We supply joint-replacement theatres and surgical training centres. We need a robot on a cart that mills the thigh or shin bone to a surgical plan by itself, as a premium product.

1. Volume is 30 a year. We assemble and service with hand tools, on site, without taking the arm off.
2. The tool face follows ISO 9409-1-50-4-M6 and carries 4 kg. Cutting loads reach 30 N in any direction. Cut surfaces lie within 1 mm of the plan.
3. The tool reaches at least 700 mm out from the arm's mounting. The bone's axis lies 1.0 m above the floor, give or take 20 mm. The arm can rise at least 250 mm to let the surgeon in by hand.
4. Bone shafts from 24 to 34 mm across are held against 150 N downward. Milling stops if the bone shifts more than 2 mm, also with staff standing all round the table.
5. The cut is wetted with at least 80 ml of saline a minute.
6. The cart passes a door 1.0 m wide and 2.1 m high, weighs at most 400 kg and is pushed by hand. Its handle takes 400 N from someone leaning on it.
7. At work it stands firm, and does not tip on a floor sloping 5 degrees, wherever the arm is.
8. A 20 inch medical screen (VESA 100) can be pulled at least 700 mm out from its mounting, stays where it is put, and takes 200 N downward.
9. A stop command, a mains failure or any single fault in the stop circuit must halt the arm and hold it.
10. Supply is 230 V through an IEC C14 inlet, 1,500 W at most, with the electronics isolated from the mains.
11. Whatever touches the wound comes off for steam sterilising. The outside wipes clean, and spilt saline stays out of the cart.

**Design reasoning**

**What the loads ask for**

The cutter's 30 N is small, but it acts at the end of a long arm. The tip lies 131 mm ahead of the tool's vertical axis and 163 mm below the pitch axis, so 209 mm from that axis in all; pitched up, it stands that far out from the quill. The arm's own weight is the larger load. With estimated masses of 13 kg for the inner link, 18 kg for the outer link and 9 kg for quill, wrist and full payload, its moment is (13 × 0.2 + 18 × 0.65 + 9 × 0.86) × 9.81 = 216 N·m.

**Choosing the layout**

| Question | Chosen | Alternative, and why it loses |
|---|---|---|
| Arm | SCARA: vertical shoulder and elbow, then quill, roll and pitch | With a horizontal shoulder, one motor holds the 216 N·m all the time. Here bearings hold it. |
| Height | Column lifts 300 mm | The raised head tops out at 2.20 m. A fixed column of that height does not pass a 2.1 m door. |
| Bone position | Bone clamped to the cart, touched in with a jointed digitizer, watched by two mechanical probes | Cameras lose sight when staff step between. |
| Standing | Four electric floor jacks | Braked castors leave swivels and soft treads under a milling arm. |

The links are 460 and 400 mm long, so the quill reaches 860 mm from the shoulder's axis, and the level cutter's tip 816 mm from the column's front.

**Force at each axis**

| Axis | Needed | Rated |
|---|---|---|
| Lift | 75 kg (estimated) and 200 N on the screen: 0.94 kN | 2.5 kN |
| Shoulder | 30 × 1.07 + 216 × sin 5° = 51 N·m | 95 N·m |
| Elbow | 30 × 0.61 + 69 × sin 5° = 24 N·m | 48 N·m |
| Quill | 9 × 9.81 + 30 = 118 N | 215 N |
| Roll | 30 × 0.209 + 5.4 × sin 5° + 118 × 0.025 / 2π (the quill screw's reaction) = 7.2 N·m | 14 N·m |
| Pitch | 6.3 cutting + 5.0 payload + 0.4 own weight = 11.7 N·m | 12 N·m |

Pitch is the tight one. The sum holds for a 4 kg tool whose centre lies up to 30 mm beyond the tool face.

**Lift and joints**

Two size 25 rails carry four blocks, 200 mm apart in height. The arm's moment loads each with 216 / (0.2 × 2) = 540 N. Rails and screw shelf share one milled seat on the mast, so no weld lies between the screw and its guides.

Shoulder, elbow and pitch are cartridges with a frameless motor, a 100:1 strain-wave gear, a crossed-roller bearing, a spring-applied brake and two encoders. The second encoder reads the output, so gear wind-up is measured.

One hollow ball screw spline gives both quill travel and roll. Its two nuts are belt-driven from motors behind it.

**Links that must not twist**

With the elbow at 90 degrees, the outer link twists the inner one with about (18 × 0.19 + 9 × 0.4) × 9.81 = 69 N·m. An open channel is soft in twist. A screwed 6 mm lid closes the inner link to a box, and the 10 mm plate that carries the screw nut closes the outer one.

**A cutter that follows its own hole**

The head is 6.2 mm across, so a 6 mm sleeve can follow it until the tip is 75 mm deep, where the saline nozzle meets the bone. At 30 N the sleeve's root sees 30 × 77 / 18.5 mm³ = 125 N/mm², which 304 stainless carries, as it yields at about 205. The sleeve's bending alone moves the tip 0.43 mm at 30 N and 0.14 mm at 10 N; the thin shank adds to that. A force sensor above the tool lets the controller pause when the load goes beyond 30 N; at 30 N itself it must still cut within 1 mm.

**Holding the bone**

The fixator bar is a 45 × 5 stainless tube that carries the bone 508 mm ahead of its flange. Under 150 N it sags 0.27 mm (FL³/3EI, I = 127,600 mm⁴). A 30 × 5 tube would sag 1.1 mm, more than the whole cutting tolerance. The toothed vee jaws close on shafts from 21 to 38 mm. At 34 mm the M6 knob screws still have 11 mm of thread.

**Screen boom**

Stretched out, the boom loads its first pin with about 240 N·m when someone leans on the screen. The 20 mm pin sees 240,000 / 780 = 308 N/mm², so it is of 42CrMo4, which must be quenched and tempered to yield only at 750. The acetal bushes, 25 mm apart between centres, see 240,000 / 25 / (20 × 18) = 27 N/mm². Wave springs give friction at three pivots, and a lever clamps the other.

**Pieces at 30 a year**

Moulds for injection or die casting do not pay at this volume.

| Pieces | Material | Process, and what it asks |
|---|---|---|
| Frame, mast, ballast | Mild steel S235 | Sawn box section and laser-cut plate; frame welded |
| Inner and outer link | Aluminium A356 | Sand-cast with draft; joint seats milled in one clamping |
| Joint housings, lids | Aluminium 6061-T6 | Turned; gear spigot and bearing seat in one chucking |
| Rotor shafts, boom pins | 42CrMo4 | Turned from quenched and tempered bar |
| Carriage, wrist, boom links | Aluminium 6061-T6 | Milled |
| Large covers | ABS, 3 mm | Vacuum-formed; open shapes, rounded edges |
| Small hoods, pods | Resin | Printed; brass inserts for the screws |
| Column covers | Aluminium 5052-H32 | Laser-cut and folded |
| Fan hood | Mild steel S235 | Laser-cut and folded; corners welded |
| Fixator bar, cutter sleeve | Stainless steel 304 | Drawn tube, sawn; the sleeve's ends reamed |

Rails, screws, gears, motors, brakes, encoders, sensor, cutter motor, jacks, screen, supplies and computers are bought.

**Leads and stopping**

An 8 mm power lead and a 6 mm logic lead rise in a loop behind the lift screw and pass up through the hollow joints. The elbow's tube has a 15 mm bore for their 14 mm. The wrist's leads go down the 16 mm quill bore.

Two stop channels each have their own contacts, watchdog, relay and contactor. The brakes are fed through both contactors, so either channel alone sets them. In a mains failure the drives lose their 48 V, but the battery keeps the 24 V alive, so with these parts alone the computers would have to open the stop chain to set the brakes. The arm's hold does not hang on them: on the safety board each channel has a mains relay that the transformer's output holds in, and that opens the channel when the mains fails. The computers read both contactors back before they open the chain as well, so each switch-off at the inlet shows up a stuck relay.

**Building and servicing**

Frame, castors, jacks and ballast come first, then the lift and the electronics. The joint cartridges are built and run on the bench. The inner link follows, then the outer one with its quill fitted, both with the harness threaded through, and then wrist, boom and measuring arms. The deck is split at the column, and the head covers part along the middle, so both come off with the arm in place.

**Check against the brief**

The model below does not yet have the nut brakes, the stronger pitch motor, the boom sensors and the seals of deck, column, front cover and seams. Its release waits for these and for the buyer's answer on taking the arm off.

| Need | Verdict |
|---|---|
| 30 a year, hand tools, arm stays on | Met for covers and electronics; missed for the shoulder and elbow cartridges and the lift's guides, which carry the arm. Question to the buyer: may the arm come off for these? |
| Premium cost | Not costed |
| Tool face, 4 kg, 30 N | Face met: four M6 on a 50 mm circle, 31.5 mm recess, 6 mm pin hole. 4 kg not shown: even with the tool's centre within 30 mm of the face, the pitch axis has only 0.3 N·m to spare, on estimated weights. 30 N to be tested, as the cutter's foremost bearing then sees 30 × 26.8 / 14.4 = 56 N; its rating and life at that load have to be worked out first |
| 1 mm accuracy | To be tested; sleeve and fixator bend as above, and what shank, links and joints add at 30 N has to be worked out |
| Reach 700 mm | Met, 816 |
| Bone at 1.0 m ± 20 | Met: the post is set to hold it at 985 mm and slides in its clamp; with the lift down the level cutter covers 921 to 1,121 mm |
| Rise 250 mm | Met, 300 |
| Shafts 24 to 34 mm, 150 N | Range met; grip to be tested |
| Stop at 2 mm | To be tested |
| 80 ml/min | Met by the pump's rating, 100 |
| Door | Met: 868 of 1,000 mm over the pods, 1.90 of 2.1 m with lift down, arm folded and screen to the rear |
| 400 kg | Estimated 330 to 350; to be weighed. The castors carry 4 × 150 kg; the force to push the cart by hand is to be measured |
| Handle 400 N | Met: 400 × 145 / 3,853 = 15 N/mm², where 6061-T6 yields at 240, even with all of it on one rail |
| 5 degree slope | Estimated 7.5 at worst without payload, helped by 59 kg of low ballast; to be worked out, then tested, with 4 kg on the tool face and 200 N on the stretched-out screen; if it falls short, ballast must be added |
| Screen 700 mm, 200 N | 20 inch and VESA 100 met by the screen as bought. Reach met, 774; bushes and holding friction to be tested. The acetal's creep at 27 N/mm² has to be worked out before that; if it is too much, the bushes must be of bronze |
| Stop and hold | Two channels provided, each with its own mains relay; to be tested, above all in a mains failure |
| 230 V, 1,500 W | Isolation met by the transformer. Power to be measured: with both supplies at full output it would be about 1,320 / (0.9 × 0.95) = 1,544 W, so the 48 V supply's current limit is set to 19 A: (912 + 320) / (0.9 × 0.95) = 1,441 W |
| Sterilising | Fixator, sleeve, stylus and probe tips come off with a few screws, the cutter comes out of its chuck and the saline nozzle unclips; steam cycles to be tested |
| Wipes clean, saline kept out | Missed at the deck, which has an open 4 mm gap round the column and others along the side panels, and at the front cover, which stands about 6 mm clear of each side panel and 1 mm clear of the eight bosses and spacers that pass through it. The seams between the covers are open by 1.5 mm as well. At front cover and seams, soft rubber strips and rings must close the gaps. The deck's gaps must get seals, split like the deck round the column, whose side seams must be closed and lowest screws sunk flush; how a seal wipes the moving column has to be worked out. Elsewhere there are smooth painted covers, a drip sill over the rear gap and a hood over the fan's slots, its flange bedded in silicone. Louvres in the front would let splashes in, so the air enters from below, between chassis and base covers: at the sides alone 2 × 335 × 13 = 8,700 mm², against 3,000 mm² in the fan's slots. Splashing and cooling to be tested |

Three more weak spots remain. The quill's brake holds through its belt, so a broken belt lets the quill drop. Each of its two nuts must get a power-off brake of its own, set as soon as nut and motor disagree; the room in the head and the drop until it bites have to be worked out. No sensor watches the boom, so the controller stops the shoulder at 80 degrees to the right until the user confirms that the screen is at the rear. A wrong answer drives the arm into the screen and whoever stands there, and a screen pulled forward is in its way well short of 80 degrees. Position sensors on the boom's pivots must give that release, and keep the arm clear of the screen wherever it stands; their room at the pivots and the way of their leads have to be worked out. The pitch axis has almost no spare continuous torque. It must get a stronger motor, whose room in the wrist has to be worked out.

design.py (build123d, millimetres) builds the pieces and their assembly, and ends with product, the parts list, where each made piece names the folder of its shop programs. Part 1 of 6:

FILE: design.py
"""Active orthopedic milling robot on a cart: a lift, a five-axis SCARA arm, a digitizer, two bone monitors and a monitor boom."""

import math
from bisect import bisect
from contextlib import contextmanager
from functools import cache
from itertools import accumulate
from typing import NamedTuple

from build123d import *


# ---- Axes. The origin is on the floor under the shoulder; the arm points along -y.
INNER_LENGTH, OUTER_LENGTH = 460, 400
INNER_Z, OUTER_Z = 1490, 1670  # undersides of the two links; a finger's room is left over the inner link's hood
LIFT_ENDS, LIFT_LEAD = (50, -250), 5
QUILL_UP, QUILL_DOWN, QUILL_LEAD = 60, 140, 25
SHOULDER_RANGE, ELBOW_RANGE, ROLL_RANGE, PITCH_RANGE = 130, 150, 180, 100
GEAR_RATIO = 100

# ---- Frame
CHASSIS_Z, CHASSIS_T = 128, 20
FLOOR_Z = CHASSIS_Z + CHASSIS_T
CHASSIS_LINE = [(305, -318, 30), (358, -278, 30), (346, -195, 30), (215, -90, 60), (176, -20, 60), (176, 150, 60), (146, 300, 60), (146, 635, 20)]
CASTORS, CASTOR_HOLES, CASTOR_TRAIL, WHEEL_D = [(292, -235), (79, 555)], (28, 30), 25, 100
FEET, FOOT_ENDS, FOOT_RAM, JACK, JACK_HOLES, JACK_FLANGE_T = [(190, -277), (114, 440)], (20, -5), (30, 36, 60), (56, 84), (20, 30), 6
BALLAST, BALLAST_AT, BALLAST_LAYERS, BALLAST_BOLT_Y = (116, 325, 20), (70, 235), 5, 120
TOP_Z, TOP_T = 894, 8
TOP_LINE = [(45, -221, 100), (104, -211, 60), (158, -165, 40), (167, -135, 30), (170, 160, 100), (140, 305, 100), (140, 630, 10)]
POST, POST_WALL, POST_HEIGHT = 40, 5, TOP_Z - FLOOR_Z
FRONT_POST, MID_POST, REAR_POST = (151, -120), (151, 40), (119, 610)
UPRIGHT, UPRIGHT_Y = (80, 40), -205
RACK_Y, RACK_T = (150, 585), 5
BOSS_D, BOSS_LENGTH, COVER_PLAY = 16, 20, 0.15
BASE_SCREW_Z, PANEL_SCREW_Z, FRONT_SCREW_Z, REAR_SCREW_Z = 468, (560, 830), (540, 650), (520, 840)
NOSE_BRACKET_T, NOSE_BRACKET_WIDTH, NOSE_BRACKET_BEND = 6, 50, 6
DECK_SCREWS, SPINE_SCREW_X = [(35, -200), (150, -86), (150, -46), (35, 165)], 16

WALL, SEAM = 3, 1.5
SKIRT_Z, WAIST_Z, DECK_SKIRT_Z, DECK_Z = 45, 494, 866, TOP_Z + TOP_T + WALL
SIDE_FRONT_X, SIDE_REAR_X, FRONT_Y = 194, 162, -235
# Base cover, round from the front: rim (x, y), waist (x, y), how far the skirt leans in, height of the shoulder
BASE_ROWS = [(-14, -375, -14, -237, 30, 210), (60, -373, 28, -235, 30, 207), (150, -370.5, 62, -233, 30, 203), (250, -367.5, 98, -227, 31, 199),
             (369, -363, 135, -207, 33, 194), (408, -305, 160, -183, 22, 192), (402, -195, 178, -160, 20, 192), (358, -98, 184, -125, 18, 194),
             (250, -32, 190, -75, 12, 200), (204, 15, 194, -30, 3, 205), (196, 55, 194, 30, 0, 205), (194, 100, 194, 100, 0, 205),
             (194, 170, 194, 170, 0, 205), (162, 310, 162, 310, 0, 205), (162, 400, 162, 400, 0, 205), (162, 520, 162, 520, 0, 205),
             (162, 590, 162, 590, 0, 205), (162, 640, 162, 640, 0, 205), (162, 664, 162, 656, 0, 205), (110, 671, 110, 662, 0, 205), (-14, 678, -14, 669, 0, 205)]
WING_SEAM = [(388, -262), (335, -259), (270, -252), (228, -238), (208, -215)]
NOSE_SCREW_X, NOSE_SCREW_Z, NOSE_SLOT_X, NOSE_SLOT_WIDTH, NOSE_SLOT_HOOK = (122, 150), 122, (169, 237), 6, (12, 16)
FRONT_LINE = [(0, -235), (30, -235), (62, -235), (108, -226), (150, -197), (176, -162), (179, -105), (181, -45)]
FRONT_END_Y = -62
SIDE_LINE = [(183, -79), (194, -66), (194, -30), (194, 30), (194, 100), (194, 170), (162, 310), (162, 400), (162, 520), (162, 600), (162, 642), (146, 652)]
SIDE_TOP_Z, SIDE_Y = 916, (-71, 647)
DECK_LINE = [(48, -235, 250), (110, -224, 90), (176, -168, 70), (181, -60, 300), (181, 162, 250), (153, 305, 250), (153, 640, 30), (0, 658, 900)]
DECK_EDGE, DECK_DRAFT = 8, 3
SPOT_FACE = (9, 0.4)  # flat seats for the screw heads in the formed deck
SPINE_Y, SPINE_WIDTH, SPINE_HEIGHT, SPINE_SCREW_Y = (270, 590), (110, 62), (62, 8), (320, 480)
HANDLE_X, HANDLE_T, HANDLE_Y, HANDLE_GRIP, HANDLE_SCREW_Y, GRIP_D = 128, 20, 478, (775, 17), (505, 565), 28
HANDLE_END_Y, HANDLE_HEIGHT = 802, 2 * HANDLE_GRIP[1]

COLUMN_X, COLUMN_Y, COLUMN_SEAM_Y, COLUMN_Z, COLUMN_T, COLUMN_BEND = 128, (-175, 126), -66, (850, 1396), 1.5, 6
LID_T, COLUMN_GAP, LID_SCREW_X, LID_SCREW_Y = 3, 4, 112, (-117, 0)
MAST, MAST_WALL, MAST_Y, MAST_TOP, MAST_SKIM, MAST_LEAD_Z = (160, 80), 8, -128, 1110, 0.5, 70
RAIL_X, RAIL_LENGTH, RAIL_PITCH, RAIL_Y = 50, 600, 60, MAST_Y + MAST[1] / 2 - MAST_SKIM
RAIL_WIDTH, RAIL_PIN_Z, MAST_PIN_D, MAST_PIN_DEPTH = 23, (570, 1050), 5, 6
BLOCK_Z, BLOCK_LENGTH, BLOCK_HEIGHT, BLOCK_HOLES = (810, 1010), 80, 36, 17.5
CARRIAGE_Y, CARRIAGE_X, CARRIAGE_T, HEAD_T = RAIL_Y + BLOCK_HEIGHT, 100, 15, 25
CARRIAGE_FOOT, CARRIAGE_TOP, CHEEK_REAR_Y = 765, COLUMN_Z[1] - HEAD_T, 42
CHEEK_X, CHEEK_SCREW_Z, HEAD_SCREW_Y = CARRIAGE_X - CARRIAGE_T / 2, (810, 1070, 1330), (CARRIAGE_Y + CARRIAGE_T / 2, 50, 95)
COVER_BAR_Z, COVER_BAR_SCREW_Y, COLUMN_SCREW_Y, COLUMN_TOP_SCREW_Y = COLUMN_Z[0] + 10, (-18, 24), (-84, -48), (-150, -84, -48, 60)
SCREW_Y, SHELF_Z, SHELF_T, NUT_Z, NUT_BRACKET_T = 15, 480, 15, 850, 40
SHELF_WIDTH, SHELF_ROOT, SHELF_LEG, SHELF_BOLT_X, SHELF_BOLT_Z, SHELF_PIN_Z = 90, (-44, -35), (22, -100), 30, (-20, -82), -58
DOG_Z, DOG, DOG_SCREW_X, BUFFER, BUFFER_X, SWITCH_X, SWITCH_GAP = 890, (50, 26, 30), 15, (20, 15), -14, 15, 2
STOP_BLOCK, STOP_BLOCK_SCREWS, SWITCH_LENGTH, SWITCH_Y = (20, 28, 66), (26, 41, 56), 39, CARRIAGE_Y - DOG[1] - SWITCH_GAP
LOOP_LEADS, HARNESS_T, HARNESS_WIDTH, HARNESS_Z = {"power": (-25, 8), "logic": (25, 6), "monitor": (50, 6)}, 5, 20, (660, 950)  # x and diameter
CLIP_REACH, CLIP_RISE, POD_CLIP_Z, DIGITIZER_CLIP_Z = 12, 2, 533, 690

LINK_WALL, LINK_FLOOR, LINK_PAD, LINK_DRAFT = 6, 7, 16, 1.5
DRUM_R, BEAM_X, NOSE_R, TAIL_X, TAIL_Y, TRAY_HEIGHT, RING_HEIGHT = 94, 50, 66, (52, 73), 188, 56, 66
LEDGE_X, BEAM_LID_X, BEAM_LID_Y, BEAM_LID_Z, BEAM_LID_T, BEAM_SCREW_X, BEAM_SCREW_Y = 34, 45, (-290, -108), TRAY_HEIGHT - 2, 6, 40, range(-279, -118, 32)
HOOD_Y, HOOD_TOP, PRINT_WALL = -335, 155, 2.5
DRUM_BOSS_R, HOOD_BOSSES, TAIL_BOSSES = 79, [(23, -135), (23, -300)], [(52, 165), (14, 169)]
HOOD_SEAM_Y = -104
OUTER_TRAY_HEIGHT, HEAD_X, HEAD_BULGE_X = 30, 78, 86
OUTER_LINE = [(93, -620, 26), (97, -508, 12), (85, -498, 8), (86, -370, 30), (74, -348, 30), (74, -300, 80), (78, -262, 80), (78, 78, 77.5)]
NOSE_POCKET, CAST_STOCK = [(72, -582, 28), (72, -512, 12)], 2
BOX_X, BOX_FRONT_Y, BOX_WALL, BOX_DRAFT, BOX_SCREW_X, BOX_SCREW_Y, BOX_PINS = 70.5, -500, 10, 1.2, 64, range(-470, -80, 55), [(64, -442), (-64, -168)]
# Head, from the rear foot over the crest to the nose: y, z, depth and fullness of the rounded edge
HEAD_ROWS = [(78, 12, 81, 2), (78, 60, 83, 2), (78, 118, 88, 2), (42, 250, 80, 2.1), (-36, 400, 66, 2.3), (-150, 464, 56, 2.5), (-255, 486, 52, 2.6),
             (-348, 456, 48, 2.7), (-432, 392, 44, 2.8), (-490, 311, 42, 2.8), (-512, 251, 42, 2.8), (-550, 148, 42, 2.8), (-580, 67, 42, 2.8), (-600, 13, 42, 2.8)]
SCOOP = (-172, 44, 20)  # middle, half length, depth
NOSE_FOOT, NOSE_SLOPE = (-593.3, 31), 20.3  # where the straight front of the head meets the tray, and its lean
STRIP_X, STRIP_Z, TRIM_X = 8.5, (105, 235), 13.5
LENS_LENGTH, LENS_T, LIGHT_DEPTH, LIGHT_SCREW = 130, 4, 18, 50
TRIM_SCREWS = [(0, -592), (0, -608)]
STAY_Y, STAY_T, STAY_SCREW_Z, STAY_FOOT_X = -110, 10, (105, 280), 40
STAY_WINDOWS = [((-30, 30), (90, 112)), ((-42, 42), (268, 296))]  # for the leads


# ---- Shoulder, elbow and pitch joints
class Joint(NamedTuple):
    """A hollow-shaft joint cartridge. z = 0 is the gear's output face, and the motor lies above it."""
    name: str
    size: int  # of the strain wave gear
    watts: int
    flange_d: int
    pilot_d: int
    bolt_circle: int
    bolt: int
    seat_z: int
    flange_t: int
    spigot_d: int
    output_d: int
    output_circle: int
    output_bolt: int
    body_d: int
    stator: tuple  # outside, bore, length
    lid_circle: float
    lid_bolt: int
    bearings: tuple  # two for the rotor, one for the cable tube
    shaft_bore: int
    tube: tuple  # outside, wall
    lead: int  # the motor's and brake's lead
    brake: tuple  # outside, screw circle, length
    grams: tuple  # gear, motor, brake

    @property
    def housing_z(self):
        return self.seat_z + self.flange_t

    @property
    def bearing_z(self):
        return self.housing_z + 7.5

    @property
    def stator_z(self):
        return self.bearing_z + BEARINGS[self.bearings[0]][2] + 4

    @property
    def lid_z(self):
        return self.stator_z + self.stator[2] + 3

    @property
    def brake_z(self):
        return self.lid_z + BEARINGS[self.bearings[1]][2] + BRAKE_SEAT

    @property
    def encoder_z(self):
        return self.brake_z + self.brake[2]

    @property
    def cap_z(self):
        return self.encoder_z + 2 * ENCODER_T

    @property
    def top_z(self):
        return self.cap_z + ENCODER_CAP_T

    @property
    def journal(self):
        """The turned ends of the cable tube."""
        return BEARINGS[self.bearings[2]][0]

    @property
    def register(self):
        """The recess by which brake, read heads and cap are centred on each other."""
        return self.brake[1] - 14

    @property
    def lead_x(self):
        return self.brake[0] / 2 - 6


BEARINGS = {"R133": (2.38, 4.76, 2.38), "MR128": (8, 12, 3.5), 6703: (17, 23, 4), 6704: (20, 27, 4),
            6802: (15, 24, 5), 6803: (17, 26, 5), 6805: (25, 37, 7), 6806: (30, 42, 7), 6807: (35, 47, 7)}
ENCODER_T, ENCODER_CAP_T, ENCODER_PLUG, BRAKE_SEAT, REGISTER_T, HOUSING_FLANGE, SPIGOT, PILOT = 7, 5, 5, 3, 1.2, 8, 5, 2.5
PIN_SEAT = 7  # a 4 mm dowel is pressed in 6; the rest is room for the reamer
DIAMOND_PIN = (5.01, 4.94, 1.2, 16)  # m6 shank, head, width of its lands, length
BOND = 0.04  # the play of a seat that is filled with retaining compound
SHOULDER = Joint("Shoulder", 32, 400, 138, 113, 125, 6, 30, 12, 90, 80, 55, 8, 104, (85, 52, 26), 95, 4, (6807, 6806, 6704), 24, (22, 2.5), 8, (80, 72, 17), (3200, 700, 520))
ELBOW = Joint("Elbow", 25, 200, 107, 86, 96, 5, 25, 10, 72, 63, 42, 6, 85, (69, 42, 22), 77, 4, (6806, 6805, 6703), 20, (18, 1.5), 7, (66, 58, 15), (1500, 400, 320))
PITCH = Joint("Pitch", 17, 50, 79, 63, 71, 4, 20, 8, 52, 45, 30, 4, 63, (50, 30, 14), 56.5, 3, (6803, 6802, "MR128"), 11, (10, 2), 5, (48, 41, 14), (640, 130, 130))
SHOULDER_NECK, ELBOW_NECK, NECK_WEB = (144, 110, 130), (120, 88, 107), 12  # outside, bore, bolt circle
SHOULDER_FACE_Z, ELBOW_FACE_Z = INNER_Z + LINK_PAD - SHOULDER.seat_z, OUTER_Z + LINK_PAD - ELBOW.seat_z


class Belt(NamedTuple):
    """A stage of 5 mm pitch timing belt in the head."""
    name: str
    teeth: tuple  # nut, motor
    width: int
    length: int
    centres: float
    z: int  # underside of the pulleys
    shaft_d: int


# ---- Quill, with heights above the outer link's underside
QUILL_D, QUILL_BORE, QUILL_FLAT, COLLAR = 25, 16, 10.5, (44, 12)
QUILL_AT = (0, -OUTER_LENGTH)
NUT_FLANGE, NUT_RING_D, NUT_D, NUT_CIRCLE, PULLEY_CIRCLE = (86, 6), 66, 50, 76, 38
NUT_TOP, NUT_PILOT, SCALE_BORE, SCALE_PILOT, QUILL_BUFFER_T = 14, (30, 3), 52, 3, 3
READER_ANGLES, READER_LEAD_AT = (-108, -72), (-22, -78)  # roll, quill
BRIDGE_Z, BRIDGE_T, BRIDGE_REAR_Y, BRIDGE_SCREW_Y, MOTOR_WINDOW = 72, 10, -60, -22, (32, 30)
BRIDGE_TOP = BRIDGE_Z + BRIDGE_T
OUTER_FLOOR, PILLAR_Z, SCALE_D, READER, READER_GAP = 13, 11.5, 100, (20, 12, 32), 0.7
ROLL_BELT, QUILL_BELT = Belt("Roll", (60, 24), 15, 635, 210.6, LINK_PAD + NUT_TOP, 10), Belt("Quill", (48, 16), 10, 400, 117.2, 96, 8)
BELT_PITCH, PULLEY_RIM, MOTOR_PLATE_T, MOTOR_PILLAR_X, MOTOR_PILLAR_Y, PILLAR_D = 5, 2, 6, 44, 16, 14
SERVO_LENGTH = {"Roll": 175, "Quill": 130}
SPLINE_FOOT_Z, COLLAR_SEAT_Z = -22, QUILL_BELT.z + QUILL_BELT.width + 2 * PULLEY_RIM + SCALE_PILOT
QUILL_TOP_Z = COLLAR_SEAT_Z + QUILL_DOWN + QUILL_BUFFER_T + COLLAR[1]
LOW_COLLAR_Z = SPLINE_FOOT_Z - QUILL_UP - QUILL_BUFFER_T - COLLAR[1]
QUILL_GRIP, DIMPLE = 30, 1.5
QUILL_END_Z = LOW_COLLAR_Z - 7 - QUILL_GRIP

# ---- Wrist and cutter, from where the pitch axis crosses the quill's
WRIST_DROP, WRIST_FACE_X, WRIST_R, WRIST_LUG_Y, WRIST_CLAMP_X = 62, 46, 42, 24, -9.5
WRIST_SEAT_X = WRIST_FACE_X - PITCH.seat_z
WRIST_BACK_X, WRIST_TOP = WRIST_SEAT_X + 14, WRIST_DROP + QUILL_GRIP
CLAMP_SCREWS, CLAMP_T, COVER_SCREW_Y = (18, (WRIST_DROP + 7, WRIST_DROP + 23)), 10, 7
WRIST_COVER_X, WRIST_COVER_LEAN = (-80, WRIST_SEAT_X - 0.5), 8
WRIST_AT = (0, -INNER_LENGTH - OUTER_LENGTH, OUTER_Z + QUILL_END_Z - WRIST_DROP)
PITCH_ARM_T, FLANGE_Z, FLANGE_T, FLANGE_SCREW_Y, FLANGE_PIN_Y = 10, -70, 16, 9, 18
TOOL_CIRCLE, TOOL_PILOT, TOOL_SPIGOT, TOOL_PIN, TOOL_D, SENSOR_HEIGHT, TOOL_PLATE_T = 50, 31.5, 4, 6, 63, 28, 10  # ISO 9409-1-50-4-M6
HOLDER_Z = FLANGE_Z - SENSOR_HEIGHT - TOOL_PLATE_T
HOLDER_WIDTH, HOLDER_Y, HOLDER_SCREW_Y, HOLDER_PIN_X, CUTTER_Z = 24, (20, 58), 9, 7, HOLDER_Z - 55
CUTTER_MOTOR, MOTOR_NOSE, MOTOR_COLLAR, MOTOR_DIMPLE, CUTTER_NOSE_Y = (18, 95), 12, (22, 4), 1, -12
SLEEVE_BASE, SLEEVE, SLEEVE_WALL, SLEEVE_GRIP, SLEEVE_SEAL_T = (18, 42), (6, 67), 1.2, 20, 1.2
CUTTER_HEAD, CUTTER_SHANK = (6.2, 9), BEARINGS["R133"][0]  # a 3/32 inch shank
SLEEVE_SPACER = (4.6, 3.6, 12)  # outside, bore and length
NOZZLE, NOZZLE_CLIP_Z, ORIFICE = ((0, -10.6, 26), (0, -9, 44)), (30, 40), (0.8, 1.5)
CUTTER_TIP = SLEEVE_BASE[1] + SLEEVE[1] + CUTTER_HEAD[1] + 1

# ---- Monitor boom
BOOM_PIVOTS = [(0, 108), (244, 230), (498, 257), (721, 153)]
BOOM_HEIGHT, BOOM_RISE, BOOM_PIN_D, BUSH, BUSH_FLANGE, CAP = 40, 70, 20, (23, 18), (30, 1.5), (38, 6)
BOOM_STEP = BOOM_HEIGHT + 2 * BUSH_FLANGE[1]
BOOM_EDGE, BOOM_SEAT, WASHER_GAP, WASHER_BITE, SHIM_T, PIN_PLAY = 3, 24, 0.6, 0.1, 1, 0.025
BOOM_RANGES, SWIVEL_RANGE, TILT_RANGE = [(-40, 110), (-50, 110), (-50, 120)], (-25, 165), (-10, 10)
STOP_PINS, STOP_SLOT_R, STOP_SLOT_DEPTH = ((8, 24), (6, 20), (6, 20)), 15.25, 5  # the pins' sizes; the slots' inner wall
BOOM_CLIPS = (70, 15, 125)  # the monitor lead's clips, back from each link's far pivot
MONITOR, MONITOR_HUMP, SCREEN, MONITOR_AT, MONITOR_TURN = (475, 40, 385), (360, 24, 300), (396, 306), (748, 36, 1408), -3.8
TILT_Y, TILT_R, TILT_PIN_R = MONITOR[1] + MONITOR_HUMP[1] + 24, 14, 10

# ---- Measuring arms and fixator
HINGE_D, HINGE_LENGTH, STEM_D, SOCKET, KNUCKLE_REACH, KNUCKLE_R, CUP_HEIGHT, HINGE_GAP = 36, 28, 16, 18, 50, 24, 52, 2
POD_AT, POD_R, POD_TAIL, POD_Z, POD_AXIS_X = (376, -140), 58, (30, 41), (868, 934), 358
POD_MOUNT_Z, POD_MOUNT_T, POD_BOLT_Z, POD_BRACKET_T, POD_BRACKET_Y = (760, 935), 15, (785, 845), 10, -148
POD_LEVER, POD_LEVER_ANGLE = (5, 85), 8
POD_MOUNT_X = FRONT_POST[0] + POST / 2 + BOSS_LENGTH
PROBE_D, PROBE_LENGTH, PROBE_DIP, PROBE_TRAVEL = 28, 235, 30, 180  # three stages of this travel
PROBE_STAGES, PROBE_STEP = [(25, 21), (18, 14), (11, 8)], 3  # piston and tube of each stage
PROBE_END = PROBE_LENGTH + 2 * PROBE_STEP + 5
PROBE_YAW, PROBE_PITCH, PROBE_PISTON_Z, TIP_LENGTH, TIP_PIN_Z = 45, (-48, 40), 15, 30, 17
FRONT_PLATE, FRONT_PLATE_Z, FRONT_BOLT_X, FRONT_BOLT_Z = (110, 15), (690, 905), 22, (715, 840)
DIGITIZER_Y, DIGITIZER_SHELF_T, DIGITIZER_TUBES, DIGITIZER_ANGLES = -300, 15, (196, 124), (45, 160, 180)
TUBE_D, TUBE_WALL, PLUG_COLLAR, PLUG_GRIP = 28, 2, 2, 16
FIXATOR_D, FIXATOR_WALL, FIXATOR_Z, FIXATOR_REACH, FIXATOR_OFFSET, FIXATOR_SPARE = 45, 5, 777, -780, 53, 45
FIXATOR_FLANGE, FIXATOR_BOLT, POST_NECK, POST_LENGTH, POST_PIN_X = (76, 12), 29, (30, 30), 250, 10.5
ROD_SEAT, CROSS_CLAMP, CROSS_SCREW, CLAMP_CAP_T = (FIXATOR_D + 0.3, 5), 76, 30, 32
BONE_Z, BONE_D, BONE_END, JAW_WIDTH, JAW_HEIGHTS, JAW_SCREW_X, TOOTH_PITCH, GULLET_D = 985, 28, 193, 20, (38, 30), 25, 5.5, 7
JAW_SETBACK, JAW_THREAD, JAW_SCREW_LENGTH = 5.5, 18, 55  # the jaws close on shafts from 21 to 38 across
FRONT_PLATE_Y = UPRIGHT_Y - UPRIGHT[1] / 2 - BOSS_LENGTH
BAR_FOOT_Y = FRONT_PLATE_Y - FRONT_PLATE[1] + ROD_SEAT[1] - 1
JAW_FOOT_Z = BONE_Z - JAW_HEIGHTS[0]

# ---- Electrics
CONTACTOR = "two-pole safety contactor 48 V DC 40 A, coil 24 V 3 W, mirror contact"
# Units on the rack: what is bought, size (y, z, x), middle (y, z), side, grams
RACK_UNITS = {"Isolation transformer": ("medical isolation transformer 230 V 1500 VA with thermal cut-out, cased", (190, 180, 110), (262, 352), -1, 14000),
              "Backup battery": ("DC backup unit 24 V 7 Ah, sealed lead cells with charger and fuse", (170, 170, 85), (482, 345), -1, 6200),
              "Drive supply": ("medical power supply 48 V 1000 W with adjustable current limit and soft start input", (215, 115, 55), (275, 520), -1, 1900),
              "Logic supply": ("medical power supply 24 V 320 W with current limit", (150, 100, 40), (492, 520), -1, 800),
              "Drive contactor": (CONTACTOR, (55, 85, 80), (198, 665), -1, 450),
              "Second contactor": (CONTACTOR, (55, 85, 80), (540, 800), -1, 450),
              "Lift amplifier": ("servo amplifier 48 V 15 A with brake output on a supply of its own", (90, 120, 40), (305, 665), -1, 450),
              "Cutter console": ("cutter motor controller 48 V 200 W", (170, 130, 70), (475, 675), -1, 1600),
              "Fuse block": ("DC fuse block, two rails, ten fused outputs of 1 to 15 A", (150, 60, 35), (405, 800), -1, 300),
              "Control computer": ("fanless control computer 24 V 60 W with axis cards", (270, 190, 85), (345, 355), 1, 4200),
              "Monitor computer": ("fanless real-time safety computer 24 V 40 W", (270, 190, 85), (345, 590), 1, 4000),
              "Jack controller": ("controller for four linear actuators, 24 V 6 A", (56, 100, 40), (541, 400), 1, 300)}
EAR, SOCKET_HEIGHT, SERVO_DRIVE, SPACER_HEIGHT, BOARD_T = 12, 4, (46, 55, 18), 8, 1.6
SAFETY_BOARD, BRAKE_BOARD, LIGHT_BOARD = (170, 100), (130, 70), (20, 112)
SAFETY_BOARD_AT, INNER_BOARD_Y, TAIL_DRIVE_Y, STAY_DRIVES, STAY_BOARD_Z = (350, 775), -215, 124, (36, (150, 228)), 190
REAR_Y, REAR_T, REAR_X, REAR_Z = REAR_POST[1] + POST / 2, 4, 146, (496, 864)
RACK_EARTH_AT, GLAND_HOLE, GLAND_LENGTH = (560, 450), 12.4, 22
# The saline pump sits lowest, under the fan and the mains inlet
FAN_AT, FAN, INLET_AT, STOP_AT, PUMP_AT, HOLSTER_AT, EARTH_AT = (-50, 675), (92, 25, 82.5), (-55, 775), (0, 832), (-50, 565), (75, 690), (14, 775)
SELECTOR_AT, DATA_AT, HOOK_AT, SILL_SCREWS = (-60, 832), (20, 735), (66, 645), [(x, 508) for x in (-90, 0, 90)]
HOOK_PATH, HOOK_WIDTH, HOOK_SCREW, SILL_PATH, SILL_T, SILL_WIDTH = [(1, -34), (1, 0), (68, 0), (68, 18)], 30, (8, -22), [(0.75, 514), (0.75, 499), (42, 495.5)], 1.5, 286
HOLSTER_PATH, HOLSTER_T, HOLSTER_WIDTH = [(1, 102), (1, 0), (39, 0), (39, 25)], 2, 60
FAN_HOOD_PATH, FAN_HOOD_WIDTH, FAN_HOOD_SCREW = [(0.75, 746), (0.75, 726), (36, 722), (36, 625)], 99, (30, 737)
PENDANT_LEAD_AT, CUTTER_LEAD_AT, MONITOR_LEAD_AT = (HOOK_AT[0], 585), (484, 790), (40, 1345)
FRONT_LEADS = [(168, WAIST_Z + 30, 8), (-168, WAIST_Z + 30, 8), (70, 800, 6)]  # x, z and the grommet's bore
GROMMET_WALL, LIGHT_PLUG_Y, PLUG_HEIGHT, DRIVE_LEAD, ENCODER_LEAD, PENDANT_LEAD, PENDANT_LOOPS, PENDANT_LOOP_R = 1.5, 30, 10, 7, 5, 6, 8, 72
HEAD_DRIVES = {"roll": (1, 0), "elbow": (-1, 0), "pitch": (-1, 1), "quill": (1, 1)}  # side and row on the stay
SAFETY_PLUGS = {"supply": (-68, -36), "first contactor": (-52, -36), "second contactor": (-32, -36), "arm": (-16, -36), "lift": (14, -36), "cutter": (28, -36), "stop button": (43, -36),
                "pendant": (63, -36), "monitor computer": (24, 36), "control computer": (46, 36), "soft start": (-60, 36), "mains": (-36, 36)}
BRAKE_PLUGS = {"power in": (55, 18), "logic in": (55, -12), "power on": (-55, 18), "logic on": (-55, -12), "sensor": (0, -29),
               "drive 1": (33, -2), "drive 2": (11, -2), "drive 3": (-11, -2), "drive 4": (-33, -2)}

# ---- Leads that hang outside
POD_LEAD = [(205, -208, 512), (280, -224, 490), (350, -198, 565), (366, -132, 720), (358, -92, 860)]
CUTTER_LEAD = [(-212, 455, 788), (-208, 330, 778), (-222, -45, 760), (-243, -180, 735), (-318, -390, 400), (-212, -570, 400), (-205, -791, 740), (-157, -863, 820), (-99, -881, 900), (-70, -850, 1080)]
BOOM_LOOPS = [(115, 40, -145), (15, 10, -75), (42, 12, -85)]  # the foot of the monitor lead's loop, in each link's coordinates
GLAND_LOOP, SWIVEL_LOOP = (52, 186, 1300), [(35, 115, 10), (15, 70, -60)]  # the swivel's loop is placed from the monitor's plug

# ---- Screws: clearance hole, hexagon key, counterbore, pitch. Those in joints, drives, boom and castors go in with threadlocker
CLEAR = {3: 3.4, 4: 4.5, 5: 5.5, 6: 6.6, 8: 9, 10: 11}
KEY = {3: 2.5, 4: 3, 5: 4, 6: 5, 8: 6, 10: 8}
COUNTERBORE = {3: 6.5, 4: 8.5, 5: 10.5, 6: 11.5, 8: 15, 10: 18}
INSERT = {3: (4.5, 5), 4: (6, 7)}  # brass inserts in the printed covers: outside, length
THREAD_PITCH = {3: 0.5, 4: 0.7, 5: 0.8, 6: 1, 8: 1.25, 10: 1.5, 12: 1, 16: 2}  # M12 is the limit switches' fine thread
UP, DOWN, RIGHT, LEFT, BACK, FRONT = (0, 0, 1), (0, 0, -1), (1, 0, 0), (-1, 0, 0), (0, 1, 0), (0, -1, 0)
ON, UNDER = (Align.CENTER, Align.CENTER, Align.MIN), (Align.CENTER, Align.CENTER, Align.MAX)
SIDES = (1, -1)


# ======================================================================== Modelling helpers
def polar(r, angle):
    return r * math.cos(math.radians(angle)), r * math.sin(math.radians(angle))


def circle_of(diameter, count, z, start=0):
    return [(*polar(diameter / 2, start + 360 * k / count), z) for k in range(count)]


def four(dx, dy, z, x=0, y=0):
    return [(x + a * dx, y + b * dy, z) for a in SIDES for b in SIDES]


def both_sides(half):
    """A whole outline from its right half, given from front to rear."""
    return [*half, *((-x, *rest) for x, *rest in reversed(half) if x)]


def outline(corners):
    """A face through corners (x, y) or (x, y, radius)."""
    points, runs = [Vector(*c[:2]) for c in corners], []
    for k, corner in enumerate(corners):
        p, radius = points[k], corner[2] if len(corner) > 2 else 0
        a, b = (points[k - 1] - p).normalized(), (points[(k + 1) % len(points)] - p).normalized()
        half = math.acos(max(-1, min(1, a.dot(b)))) / 2
        setback = radius / math.tan(half)
        runs.append((p + a * setback, p + (a + b).normalized() * radius * (1 / math.sin(half) - 1), p + b * setback) if radius else (p,))
    edges = []
    for run, after in zip(runs, runs[1:] + runs[:1]):
        edges += [Edge.make_three_point_arc(*run)] if len(run) == 3 else []
        edges += [Edge.make_line(run[-1], after[0])] if (run[-1] - after[0]).length > 1e-6 else []
    face = Face(Wire(edges))
    return face if face.normal_at().Z > 0 else -face


def prism(corners, plane, height, mode=Mode.ADD, taper=0):
    extrude(plane * (outline(corners) if isinstance(corners, list) else corners), height, dir=plane.z_dir, taper=taper, mode=mode)


def block(x, y, z, mode=Mode.ADD):
    """A box between the pairs of coordinates x, y and z."""
    with Locations((min(x), min(y), min(z))):
        Box(*(abs(b - a) for a, b in (x, y, z)), align=Align.MIN, mode=mode)


def pegs(spots, out, diameter, height):
    with Locations(*(Plane(p, z_dir=out) for p in spots)):
        Cylinder(diameter / 2, height, align=ON)


def drilled(spots, out, diameter, depth):
    """Holes that enter at spots, in a face that looks toward out."""
    with Locations(*(Plane(p, z_dir=out) for p in spots)):
        Cylinder(diameter / 2, depth, align=UNDER, mode=Mode.SUBTRACT)


def tapped(spots, out, size, depth):
    """Blind threads, with the tap drill's hole running on past them."""
    drilled(spots, out, size, depth)
    drilled(spots, out, round(size - THREAD_PITCH[size] + 0.01, 1), depth + 3 * THREAD_PITCH[size])


def insert_seats(spots, out, size, depth):
    drilled(spots, out, *INSERT[size])
    drilled(spots, out, CLEAR[size], depth)


def counterbored(spots, out, size, depth, sunk=None):
    drilled(spots, out, CLEAR[size], depth)
    drilled(spots, out, COUNTERBORE[size], sunk or size + 0.5)


def chamfered(corners):
    """A turned section as points (r, z), from corners (diameter, z) or (diameter, z, chamfer)."""
    points, out = [Vector(c[0] / 2, c[1]) for c in corners], []
    for k, corner in enumerate(corners):
        near = (points[k - 1], points[(k + 1) % len(points)])
        out += [points[k] + (q - points[k]).normalized() * corner[2] for q in near] if len(corner) > 2 else [points[k]]
    return [(round(p.X, 4), round(p.Y, 4)) for p in out]


def turned(corners, mode=Mode.ADD):
    revolve(Plane.XZ * outline(chamfered(corners)), Axis.Z, mode=mode)


def ring(outside, bore, z0, z1, mode=Mode.ADD):
    turned([(bore, z0), (outside, z0), (outside, z1), (bore, z1)], mode)


def slots(spots, out, along, length, width, depth):
    for p in spots:
        extrude(Plane(p, x_dir=along, z_dir=out) * slot_face(length, width), depth, dir=-Vector(out), mode=Mode.SUBTRACT)


def slot_face(length, width):
    a, r = (length - width) / 2, width / 2
    return Face(Wire([Edge.make_line((-a, -r), (a, -r)), Edge.make_three_point_arc((a, -r), (a + r, 0), (a, r)),
                      Edge.make_line((a, r), (-a, r)), Edge.make_three_point_arc((-a, r), (-a - r, 0), (-a, -r))]))


def rectangle(x, y, radius=0):
    return [(x[0], y[0], radius), (x[1], y[0], radius), (x[1], y[1], radius), (x[0], y[1], radius)]


def bent_strip(path, thickness, radius):
    """The section of a folded sheet whose middle runs through the corners of path."""
    points, sides = [Vector(*p) for p in path], ([], [])
    ways = [(b - a).normalized() for a, b in zip(points, points[1:])]
    for p, a, b in zip(points, ways[:1] + ways, ways + ways[-1:]):
        left, turn = Vector(-a.Y - b.Y, a.X + b.X) / (1 + a.dot(b)), a.cross(b).Z
        for side, s in zip(sides, SIDES):
            q = p + left * s * thickness / 2
            side.append((q.X, q.Y, 0 if abs(turn) < 1e-9 else radius + thickness * (s * turn < 0)))
    return sides[0] + sides[1][::-1]


def box_tube(size, wall, length):
    """Steel box section along z, with corners of twice the wall."""
    x, y = size[0] / 2, size[1] / 2
    prism(rectangle((-x, x), (-y, y), 2 * wall), Plane.XY, length)
    prism(rectangle((wall - x, x - wall), (wall - y, y - wall), wall), Plane.XY, length, Mode.SUBTRACT)


def inset(face, amount):
    return Face(face.outer_wire().offset_2d(-amount)) if amount else face


def smoothed(rows, times=2):
    """Rounds a control polygon by cutting its corners. Its ends stay, and so do its straight runs."""
    for _ in range(times):
        cuts = [tuple(u + (v - u) * f for u, v in zip(a, b)) for a, b in zip(rows, rows[1:]) for f in (0.25, 0.75)]
        rows = [rows[0], *cuts[1:-1], rows[-1]]
    return rows


def evenly(rows, count):
    """Rows at even steps along a smoothed control polygon: a loft through uneven sections bulges."""
    rows = smoothed(rows, 5)
    run = [0, *accumulate(math.dist(a, b) for a, b in zip(rows, rows[1:]))]
    spots = [(min(bisect(run, s := run[-1] * k / (count - 1)), len(run) - 1), s) for k in range(count)]
    return [tuple(u + (v - u) * (s - run[i - 1]) / (run[i] - run[i - 1]) for u, v in zip(rows[i - 1], rows[i])) for i, s in spots]


def ease(value, start, end):
    t = max(0, min(1, (value - start) / (end - start)))
    return t * t * (3 - 2 * t)


def skin(sections, outward):
    """One smooth face lofted through sections of points, looking toward outward."""
    curves = [Wire([Edge.make_spline([Vector(p) for p in s], parameters=list(range(len(s))))]) for s in sections]
    face = Shell.make_loft(curves).face()
    return face if face.normal_at(0.5, 0.5).dot(Vector(outward)) > 0 else -face


@cache
def lining(face, along=48, across=160):
    """The inside of a formed cover: the skin that lies one wall under face."""
    grid = [[(u / along, v / across) for u in range(along + 1)] for v in range(across + 1)]
    return Face.make_surface_from_array_of_points([[face.position_at(*uv) - face.normal_at(*uv) * WALL for uv in row] for row in grid], tol=0.03, min_deg=3)


def formed_wall(face):
    """The solid between a skin and its lining."""
    inside = lining(face)
    pairs = [(edge, min(inside.edges(), key=lambda e: (e @ 0.5 - edge @ 0.5).length)) for edge in face.edges()]
    rims = [Face.make_surface_from_curves(*(e if e.is_forward else e.reversed() for e in pair)) for pair in pairs]
    return Solid(Shell([face, inside, *rims]))


def on_skin(face, point, way):
    """Where a line through point along way meets a skin, and the skin's normal there."""
    return min(face.find_intersection_points(Axis(point, way)), key=lambda hit: (hit[0] - Vector(point)).length)


def mirrored(piece):
    with BuildPart() as part:
        add(piece)
        mirror(about=Plane.YZ, mode=Mode.REPLACE)
    return part.part


# ======================================================================== Covers
@cache
def base_skin():
    """Right half of the base: a skirt, a low wing over the front castor, and a sweep up to the waist."""
    sections = []
    for x0, y0, x1, y1, lean, shoulder in evenly(BASE_ROWS, 80):
        span = max(math.hypot(x1 - x0, y1 - y0), 1)
        f = min(lean / max(abs(y1 - y0), span / 2), 0.3)
        steps = [(0, SKIRT_Z - 12), (f / 2, 95), (f, 157), (f + 0.1, shoulder), (0.55, shoulder + 14), (0.88, shoulder + 34), (0.98, 350), (1, 420), (1, 460), (1, WAIST_Z + 12)]
        sections.append([(x0 + (x1 - x0) * t, y0 + (y1 - y0) * t, z) for t, z in smoothed(steps)])
    return skin(sections, RIGHT)


def base_screws():
    return [(SIDE_FRONT_X, MID_POST[1], BASE_SCREW_Z), (SIDE_REAR_X, REAR_POST[1], BASE_SCREW_Z), (SIDE_REAR_X, REAR_POST[1], 200)]


@cache
def nose_plane():
    """The base's front wall between its two screws, looking out."""
    point, normal = on_skin(base_skin(), (sum(NOSE_SCREW_X) / 2, -350, NOSE_SCREW_Z), BACK)
    return Plane(point, x_dir=Vector(UP).cross(normal), z_dir=normal)


def nose_screws():
    half = (NOSE_SCREW_X[1] - NOSE_SCREW_X[0]) / 2
    return [nose_plane().from_local_coords((s * half, 0, 0)) for s in SIDES]


@cache
def wing_seam():
    """The path of the ball that cuts the seam line across the wing, 1 deep, and runs out at both ends."""
    hits = [on_skin(base_skin(), (x, y, 200), DOWN) for x, y in smoothed(WING_SEAM, 1)]
    return Edge.make_spline([p + n * (2.5 if k in (0, len(hits) - 1) else 1) for k, (p, n) in enumerate(hits)])


@cache
def nose_slot():
    """Beside the two screws, as (x, z); its outer end hooks upward."""
    (start, end), (dx, dz), z = NOSE_SLOT_X, NOSE_SLOT_HOOK, NOSE_SCREW_Z
    with BuildSketch() as slot:
        for a, b in ((Vector(start, z), Vector(end, z)), (Vector(end, z), Vector(end + dx, z + dz))):
            add(Plane((a + b) / 2, x_dir=b - a) * slot_face((b - a).length + NOSE_SLOT_WIDTH, NOSE_SLOT_WIDTH))
    return slot.face()


@cache
def make_right_base_cover():
    slot = nose_slot()
    with BuildPart() as part:
        add(formed_wall(base_skin()))
        block((SEAM / 2, 500), (-400, 700), (SKIRT_Z, WAIST_Z - SEAM), Mode.INTERSECT)
        seam = wing_seam()
        add(Solid.sweep(Plane(seam @ 0, z_dir=seam % 0) * Face(Wire.make_circle(2)), seam), mode=Mode.SUBTRACT)
        prism(slot, Plane.XZ.offset(320), 60, Mode.SUBTRACT)
        drilled([Vector(p) + Vector(RIGHT) for p in base_screws()], RIGHT, CLEAR[5], WALL + 2)
        drilled([p + nose_plane().z_dir for p in nose_screws()], nose_plane().z_dir, CLEAR[6], WALL + 2)
    return part.part


def make_left_base_cover():
    return mirrored(make_right_base_cover())


@cache
def side_skin():
    """The side sweeps in toward the rear, and its top edge rolls inward."""
    rolls = [(0, WAIST_Z - 12), (0, 540), (0, 700), (0, 850), (0, 885), (0, SIDE_TOP_Z - 2), (-19, SIDE_TOP_Z + 5)]
    return skin([[(x + dx, y, z) for dx, z in smoothed(rolls)] for x, y in smoothed(SIDE_LINE)], RIGHT)


def side_screws():
    return [(x, y, z) for x, y in ((SIDE_FRONT_X, MID_POST[1]), (SIDE_REAR_X, REAR_POST[1])) for z in PANEL_SCREW_Z]


@cache
def make_right_side_panel():
    with BuildPart() as part:
        add(formed_wall(side_skin()))
        block((100, 300), SIDE_Y, (WAIST_Z, SIDE_TOP_Z), Mode.INTERSECT)
        drilled([Vector(p) + Vector(RIGHT) for p in side_screws()], RIGHT, CLEAR[5], WALL + 2)
    return part.part


def make_left_side_panel():
    panel = mirrored(make_right_side_panel())
    with BuildPart() as part:
        add(panel)
        drilled([(-SIDE_REAR_X - 1, *CUTTER_LEAD_AT)], LEFT, GLAND_HOLE, WALL + 2)
    return part.part


@cache
def front_skin():
    line = smoothed([(-x, y) for x, y in FRONT_LINE[:0:-1]] + FRONT_LINE)
    return skin([[(x, y, z) for x, y in line] for z in (WAIST_Z - 12, 680, DECK_SKIRT_Z + 12)], FRONT)


@cache
def front_grommets():
    """Where the measuring arms' leads pass the front cover: a plane on its inside, and the bore."""
    hits = [(*on_skin(front_skin(), (x, -300, z), BACK), bore) for x, z, bore in FRONT_LEADS]
    return [(Plane(p - n * WALL, z_dir=n), bore) for p, n, bore in hits]


def make_front_cover():
    """Has no louvres, which would let splashes in: the cooling air comes in from below, between chassis and base covers. Its edges and the holes round the bosses still lack their seals."""
    with BuildPart() as part:
        add(formed_wall(front_skin()))
        block((-200, 200), (-300, FRONT_END_Y), (WAIST_Z, DECK_SKIRT_Z - SEAM), Mode.INTERSECT)
        drilled([(0, FRONT_Y - 1, z) for z in FRONT_SCREW_Z], FRONT, CLEAR[5], WALL + 2)
        drilled([(s * FRONT_BOLT_X, FRONT_Y - 1, z) for s in SIDES for z in FRONT_BOLT_Z], FRONT, BOSS_D + 2, WALL + 2)
        for s in SIDES:
            drilled([(s * 185, FRONT_POST[1], z) for z in POD_BOLT_Z], (s, 0, 0), BOSS_D + 2, 14)
        for plane, bore in front_grommets():
            drilled([plane.offset(WALL + 2).origin], plane.z_dir, bore + 2 * GROMMET_WALL, WALL + 4)
    return part.part


def deck_body(wall, foot):
    """The deck as a solid, wall in from its outside, and reaching down to foot."""
    flare = (DECK_SKIRT_Z - foot) * math.tan(math.radians(DECK_DRAFT)) - wall
    rim = outline(both_sides(DECK_LINE))
    with BuildPart() as part:
        prism(inset(rim, -flare), Plane.XY.offset(foot), DECK_Z - wall - foot, taper=DECK_DRAFT)
        fillet(part.faces().sort_by(Axis.Z)[-1].edges(), DECK_EDGE - wall)
    return part.part


def column_opening():
    return rectangle((-COLUMN_X - COLUMN_GAP, COLUMN_X + COLUMN_GAP), (COLUMN_Y[0] - COLUMN_GAP, COLUMN_Y[1] + COLUMN_GAP), 8)


def handle_screws(z):
    return [(s * HANDLE_X, y, z) for s in SIDES for y in HANDLE_SCREW_Y]


def deck_screws(z):
    return [(s * x, y, z) for s in SIDES for x, y in DECK_SCREWS]


def spine_screws(z):
    return [(s * SPINE_SCREW_X, y, z) for s, y in zip(SIDES, SPINE_SCREW_Y)]


def deck_half(end):
    """The deck is parted at the column's seam, so that it comes off with the arm in place."""
    outside, room = deck_body(0, DECK_SKIRT_Z), deck_body(WALL, DECK_SKIRT_Z - 1)
    with BuildPart() as part:
        add(outside)
        add(room, mode=Mode.SUBTRACT)
        prism(column_opening(), Plane.XY.offset(DECK_Z - 2 * WALL), 3 * WALL, Mode.SUBTRACT)
        drilled(deck_screws(DECK_Z) + spine_screws(DECK_Z), UP, CLEAR[4], WALL)
        drilled(deck_screws(DECK_Z), UP, *SPOT_FACE)
        drilled(handle_screws(DECK_Z), UP, CLEAR[6], WALL)
        block((-200, 200), (COLUMN_SEAM_Y + end * SEAM / 2, end * 700), (DECK_SKIRT_Z - 1, DECK_Z + 1), Mode.INTERSECT)
    return part.part


def make_front_deck():
    return deck_half(-1)


def make_rear_deck():
    return deck_half(1)


def make_deck_spine():
    """The ridge that runs down the deck behind the column."""
    def ridge(wall):
        ends = []
        for y, width, height, inward in zip(SPINE_Y, SPINE_WIDTH, SPINE_HEIGHT, SIDES):
            half = [(width / 2 - wall, -wall), (17 - wall / 2, height - wall, min(8, height - 2) - wall)]
            ends.append((Plane.XZ.offset(-y - inward * wall) * outline(both_sides(half))).outer_wire())
        return Solid.make_loft(ends, ruled=True)
    with BuildPart() as part:
        add(ridge(0))
        add(ridge(PRINT_WALL), mode=Mode.SUBTRACT)
        pegs(spine_screws(0), UP, 10, SPINE_HEIGHT[0])
        add(ridge(0), mode=Mode.INTERSECT)
        insert_seats(spine_screws(0), DOWN, 4, 11)
    return part.part


def head_width(y, z):
    """Half the head's width: a waist, a swelling over the quill, and a scoop near the crest."""
    middle, half, depth = SCOOP
    swelling = (HEAD_BULGE_X - HEAD_X + 4) * ease(y, -335, -380) * (1 - 0.6 * ease(z, 180, 400))
    scoop = depth * ease(abs(y - middle), 1.5 * half, 0.4 * half) * ease(z, 350, 450)
    return HEAD_X - 4 * ease(y, -250, -305) + swelling - 5 * ease(y, -470, -600) - 4 * ease(z, 330, 480) - scoop


@cache
def head_skin():
    """Right half of the head. Its sections fan out from under the tray to the seam."""
    rows, sections, lean = evenly(HEAD_ROWS, 64), [], math.tan(math.radians(3))
    for k, (y, z, depth, full) in enumerate(rows):
        seam, foot = Vector(y, z), Vector(-200 - 130 * k / (len(rows) - 1), -50)
        turns = [math.radians(a) for a in (0, 4, 12, 24, 38, 52, 66, 79, 90)]
        edge = [(math.sin(t) ** (2 / full), depth * (1 - abs(math.cos(t)) ** (2 / full))) for t in turns]
        wall = [(1, depth + ((foot - seam).length - depth) * (n / 18) ** 1.15) for n in range(1, 19)]
        section = []
        for share, run in [(-0.14, 0), *edge, *wall]:
            p = seam + (foot - seam).normalized() * (run + lean * HEAD_X * share)
            section.append((share * head_width(p.X, p.Y), p.X, p.Y))
        sections.append(section)
    return skin(sections, RIGHT)


def head_screws():
    return [*((HEAD_X, STAY_Y - STAY_T / 2, z) for z in STAY_SCREW_Z), (HEAD_BULGE_X, BRIDGE_SCREW_Y - OUTER_LENGTH, BRIDGE_Z + BRIDGE_T / 2)]


def strip_notch():
    """The gap between the two halves for the status strip and the grey trim under it, as (x, z)."""
    return both_sides([(TRIM_X + 0.5, 10), (TRIM_X + 0.5, STRIP_Z[0], 3.2), (STRIP_X + 0.5, STRIP_Z[0]), (STRIP_X + 0.5, STRIP_Z[1] + 0.5, 3.2)])


@cache
def make_right_head_cover():
    with BuildPart() as part:
        add(formed_wall(head_skin()))
        block((SEAM / 2, 120), (-650, 100), (OUTER_TRAY_HEIGHT + 1, 520), Mode.INTERSECT)
        prism(strip_notch(), Plane.XZ.offset(480), 150, Mode.SUBTRACT)
        drilled([Vector(p) + Vector(RIGHT) for p in head_screws()], RIGHT, CLEAR[4], WALL + 2)
    return part.part


def make_left_head_cover():
    return mirrored(make_right_head_cover())


# ======================================================================== Frame
def castor_screws(z):
    return [p for s in SIDES for x, y in CASTORS for p in four(*CASTOR_HOLES, z, s * x, y)]


def feet(z):
    return [(s * x, y, z) for s in SIDES for x, y in FEET]


def ballast_bolts(z):
    return four(BALLAST_AT[0], BALLAST_BOLT_Y, z, 0, BALLAST_AT[1])

def make_chassis_plate():
    with BuildPart() as part:
        prism(both_sides(CHASSIS_LINE), Plane.XY, CHASSIS_T)
        drilled(castor_screws(CHASSIS_T) + ballast_bolts(CHASSIS_T), UP, 8, CHASSIS_T)
        drilled([p for x, y, z in feet(CHASSIS_T) for p in four(*JACK_HOLES, z, x, y)], UP, 6, CHASSIS_T)
        drilled(feet(CHASSIS_T), UP, 13, CHASSIS_T)  # the jacks' leads
    return part.part


def make_ballast_plate():
    """Low and far back, so that the cart does not tip with the arm and the monitor swung out."""
    width, length, thickness = BALLAST
    with BuildPart() as part:
        prism(rectangle((-width / 2, width / 2), (-length / 2, length / 2), 10), Plane.XY, thickness)
        drilled([(0, s * BALLAST_BOLT_Y, thickness) for s in SIDES], UP, CLEAR[8], thickness)
    return part.part


def make_middle_post():
    with BuildPart() as part:
        box_tube((POST, POST), POST_WALL, POST_HEIGHT)
        drilled([(-POST / 2, 0, 60)], LEFT, 4.5, POST_WALL)  # vents the tube while it is welded
        drilled([(-POST / 2, 0, POD_CLIP_Z - FLOOR_Z)], LEFT, 4, POST_WALL)
    return part.part


def make_front_post():
    with BuildPart() as part:
        box_tube((POST, POST), POST_WALL, POST_HEIGHT)
        drilled([(POST / 2, 0, z - FLOOR_Z) for z in POD_BOLT_Z], RIGHT, 5, POST_WALL)
    return part.part


def make_rear_post():
    with BuildPart() as part:
        box_tube((POST, POST), POST_WALL, POST_HEIGHT)
        drilled([(0, POST / 2, z - FLOOR_Z) for z in REAR_SCREW_Z], BACK, 5, POST_WALL)
    return part.part


def front_bolts(y):
    return [(s * FRONT_BOLT_X, y, z) for s in SIDES for z in FRONT_BOLT_Z]


def make_front_upright():
    with BuildPart() as part:
        box_tube(UPRIGHT, POST_WALL, POST_HEIGHT)
        drilled([(UPRIGHT[0] / 2, 0, DIGITIZER_CLIP_Z - FLOOR_Z)], RIGHT, 4, POST_WALL)
    return part.part


def make_top_plate():
    with BuildPart() as part:
        prism(both_sides(TOP_LINE), Plane.XY, TOP_T)
        prism(column_opening(), Plane.XY, TOP_T, Mode.SUBTRACT)
        drilled(deck_screws(TOP_T), UP, 4, TOP_T)
        drilled(spine_screws(TOP_T), UP, CLEAR[4], TOP_T)
        drilled(handle_screws(TOP_T), UP, CLEAR[6], TOP_T)
    return part.part


def ear_holes(size):
    """The four screws of a cased unit, on its own base."""
    return four((size[0] + EAR) / 2, size[1] / 2 - 10, 0)


def board_holes(size, z=0):
    """One at each corner, and a pair in the middle of a long board."""
    return four(size[0] / 2 - 5, size[1] / 2 - 5, z) + [(0, s * (size[1] / 2 - 5), z) for s in SIDES if size[0] > 150]


def rack_face(side, at):
    return Plane((side * RACK_T / 2, *at), x_dir=(0, side, 0), z_dir=(side, 0, 0))


def make_rack_plate():
    """Stands on the middle line of the rear bay; its own x is the cart's y."""
    with BuildPart() as part:
        prism(rectangle(RACK_Y, (0, POST_HEIGHT)), Plane.XY, RACK_T)
        prism(rectangle((160, 230), (650, 722), 12), Plane.XY, RACK_T, Mode.SUBTRACT)  # cable window
        for _, size, (y, z), *_ in RACK_UNITS.values():
            drilled([(y + u, z + v - FLOOR_Z, RACK_T) for u, v, _ in ear_holes(size)], UP, 4, RACK_T)
        drilled([(SAFETY_BOARD_AT[0] + u, SAFETY_BOARD_AT[1] + v - FLOOR_Z, RACK_T) for u, v, _ in board_holes(SAFETY_BOARD)], UP, 3, RACK_T)
        drilled([(RACK_EARTH_AT[0], RACK_EARTH_AT[1] - FLOOR_Z, RACK_T)], UP, 4, RACK_T)
    return part.part


def harness_strip(ends):
    """Carries the clips at one end of the leads' loop."""
    prism(rectangle(ends, (-HARNESS_WIDTH / 2, HARNESS_WIDTH / 2), 3), Plane.XY, HARNESS_T)
    drilled([(x - CLIP_REACH, 0, HARNESS_T) for x, _ in LOOP_LEADS.values()], UP, 4, HARNESS_T)


def make_harness_tab():
    with BuildPart() as part:
        harness_strip((-48, 58))
    return part.part


def make_harness_bar():
    with BuildPart() as part:
        harness_strip((-CARRIAGE_X, CARRIAGE_X))
        drilled([(s * CHEEK_X, 0, HARNESS_T) for s in SIDES], UP, CLEAR[5], HARNESS_T)
    return part.part


def cover_boss(length, size=5):
    with BuildPart() as part:
        turned([(size, 0), (BOSS_D, 0), (BOSS_D, length, 0.5), (size, length)])
    return part.part


def make_cover_boss():
    return cover_boss(BOSS_LENGTH - COVER_PLAY)


def make_short_boss():
    return cover_boss(UPRIGHT_Y - UPRIGHT[1] / 2 - FRONT_Y - WALL - COVER_PLAY)


def make_plate_boss():
    return cover_boss(BOSS_LENGTH, 6)


def make_mount_spacer():
    with BuildPart() as part:
        turned([(CLEAR[5], 0), (BOSS_D, 0, 0.5), (BOSS_D, BOSS_LENGTH, 0.5), (CLEAR[5], BOSS_LENGTH)])
    return part.part


def nose_bracket_path():
    """Along the chassis and down the base's front wall; the origin is between the two screws, on the inside of the cover."""
    lean = math.asin(nose_plane().z_dir.Z)
    middle, up = Vector(math.cos(lean), -math.sin(lean)) * NOSE_BRACKET_T / 2, Vector(math.sin(lean), math.cos(lean))
    rise = FLOOR_Z + NOSE_BRACKET_T / 2 - (NOSE_SCREW_Z - (WALL + 2 * COVER_PLAY) * math.sin(lean))
    corner, tip = middle + up * (rise - middle.Y) / up.Y, middle - up * 14
    return [(65, rise), (corner.X, rise), (tip.X, tip.Y)]


def make_nose_bracket():
    lean, half = math.asin(nose_plane().z_dir.Z), (NOSE_SCREW_X[1] - NOSE_SCREW_X[0]) / 2
    with BuildPart() as part:
        prism(bent_strip(nose_bracket_path(), NOSE_BRACKET_T, NOSE_BRACKET_BEND), Plane.YZ.offset(-NOSE_BRACKET_WIDTH / 2), NOSE_BRACKET_WIDTH)
        drilled([(s * half, 0, 0) for s in SIDES], (0, -math.cos(lean), math.sin(lean)), 6, NOSE_BRACKET_T)
    return part.part


def make_handle_rail():
    """Runs level, so that the monitor passes over it with the lift down. Its own x is the cart's y, and its own y is the height above the deck."""
    y, z = HANDLE_GRIP
    with BuildPart() as part:
        prism([(HANDLE_Y, 0), (HANDLE_END_Y, 0, 14), (HANDLE_END_Y, HANDLE_HEIGHT, 14), (HANDLE_Y, HANDLE_HEIGHT, 6)], Plane.XY, HANDLE_T)
        drilled([(y, z, HANDLE_T)], UP, CLEAR[8], HANDLE_T)
        tapped([(at, 0, HANDLE_T / 2) for at in HANDLE_SCREW_Y], FRONT, 6, 16)
    return part.part


def pillar(diameter, length, size, depth):
    with BuildPart() as part:
        turned([(0, 0), (diameter, 0, 0.5), (diameter, length, 0.5), (0, length)])
        tapped([(0, 0, length)], UP, size, depth)
        tapped([(0, 0, 0)], DOWN, size, depth)
    return part.part


def make_handle_grip():
    return pillar(GRIP_D, 2 * HANDLE_X - HANDLE_T, 8, 18)


def rear_face(at, out=1):
    return Plane((at[0], REAR_Y + REAR_T * (out > 0), at[1]), x_dir=(-out, 0, 0), z_dir=(0, out, 0))


def pump_face():
    """The pump lies on its side, with its ports to the left."""
    return Plane(rear_face(PUMP_AT).origin, x_dir=UP, z_dir=BACK)
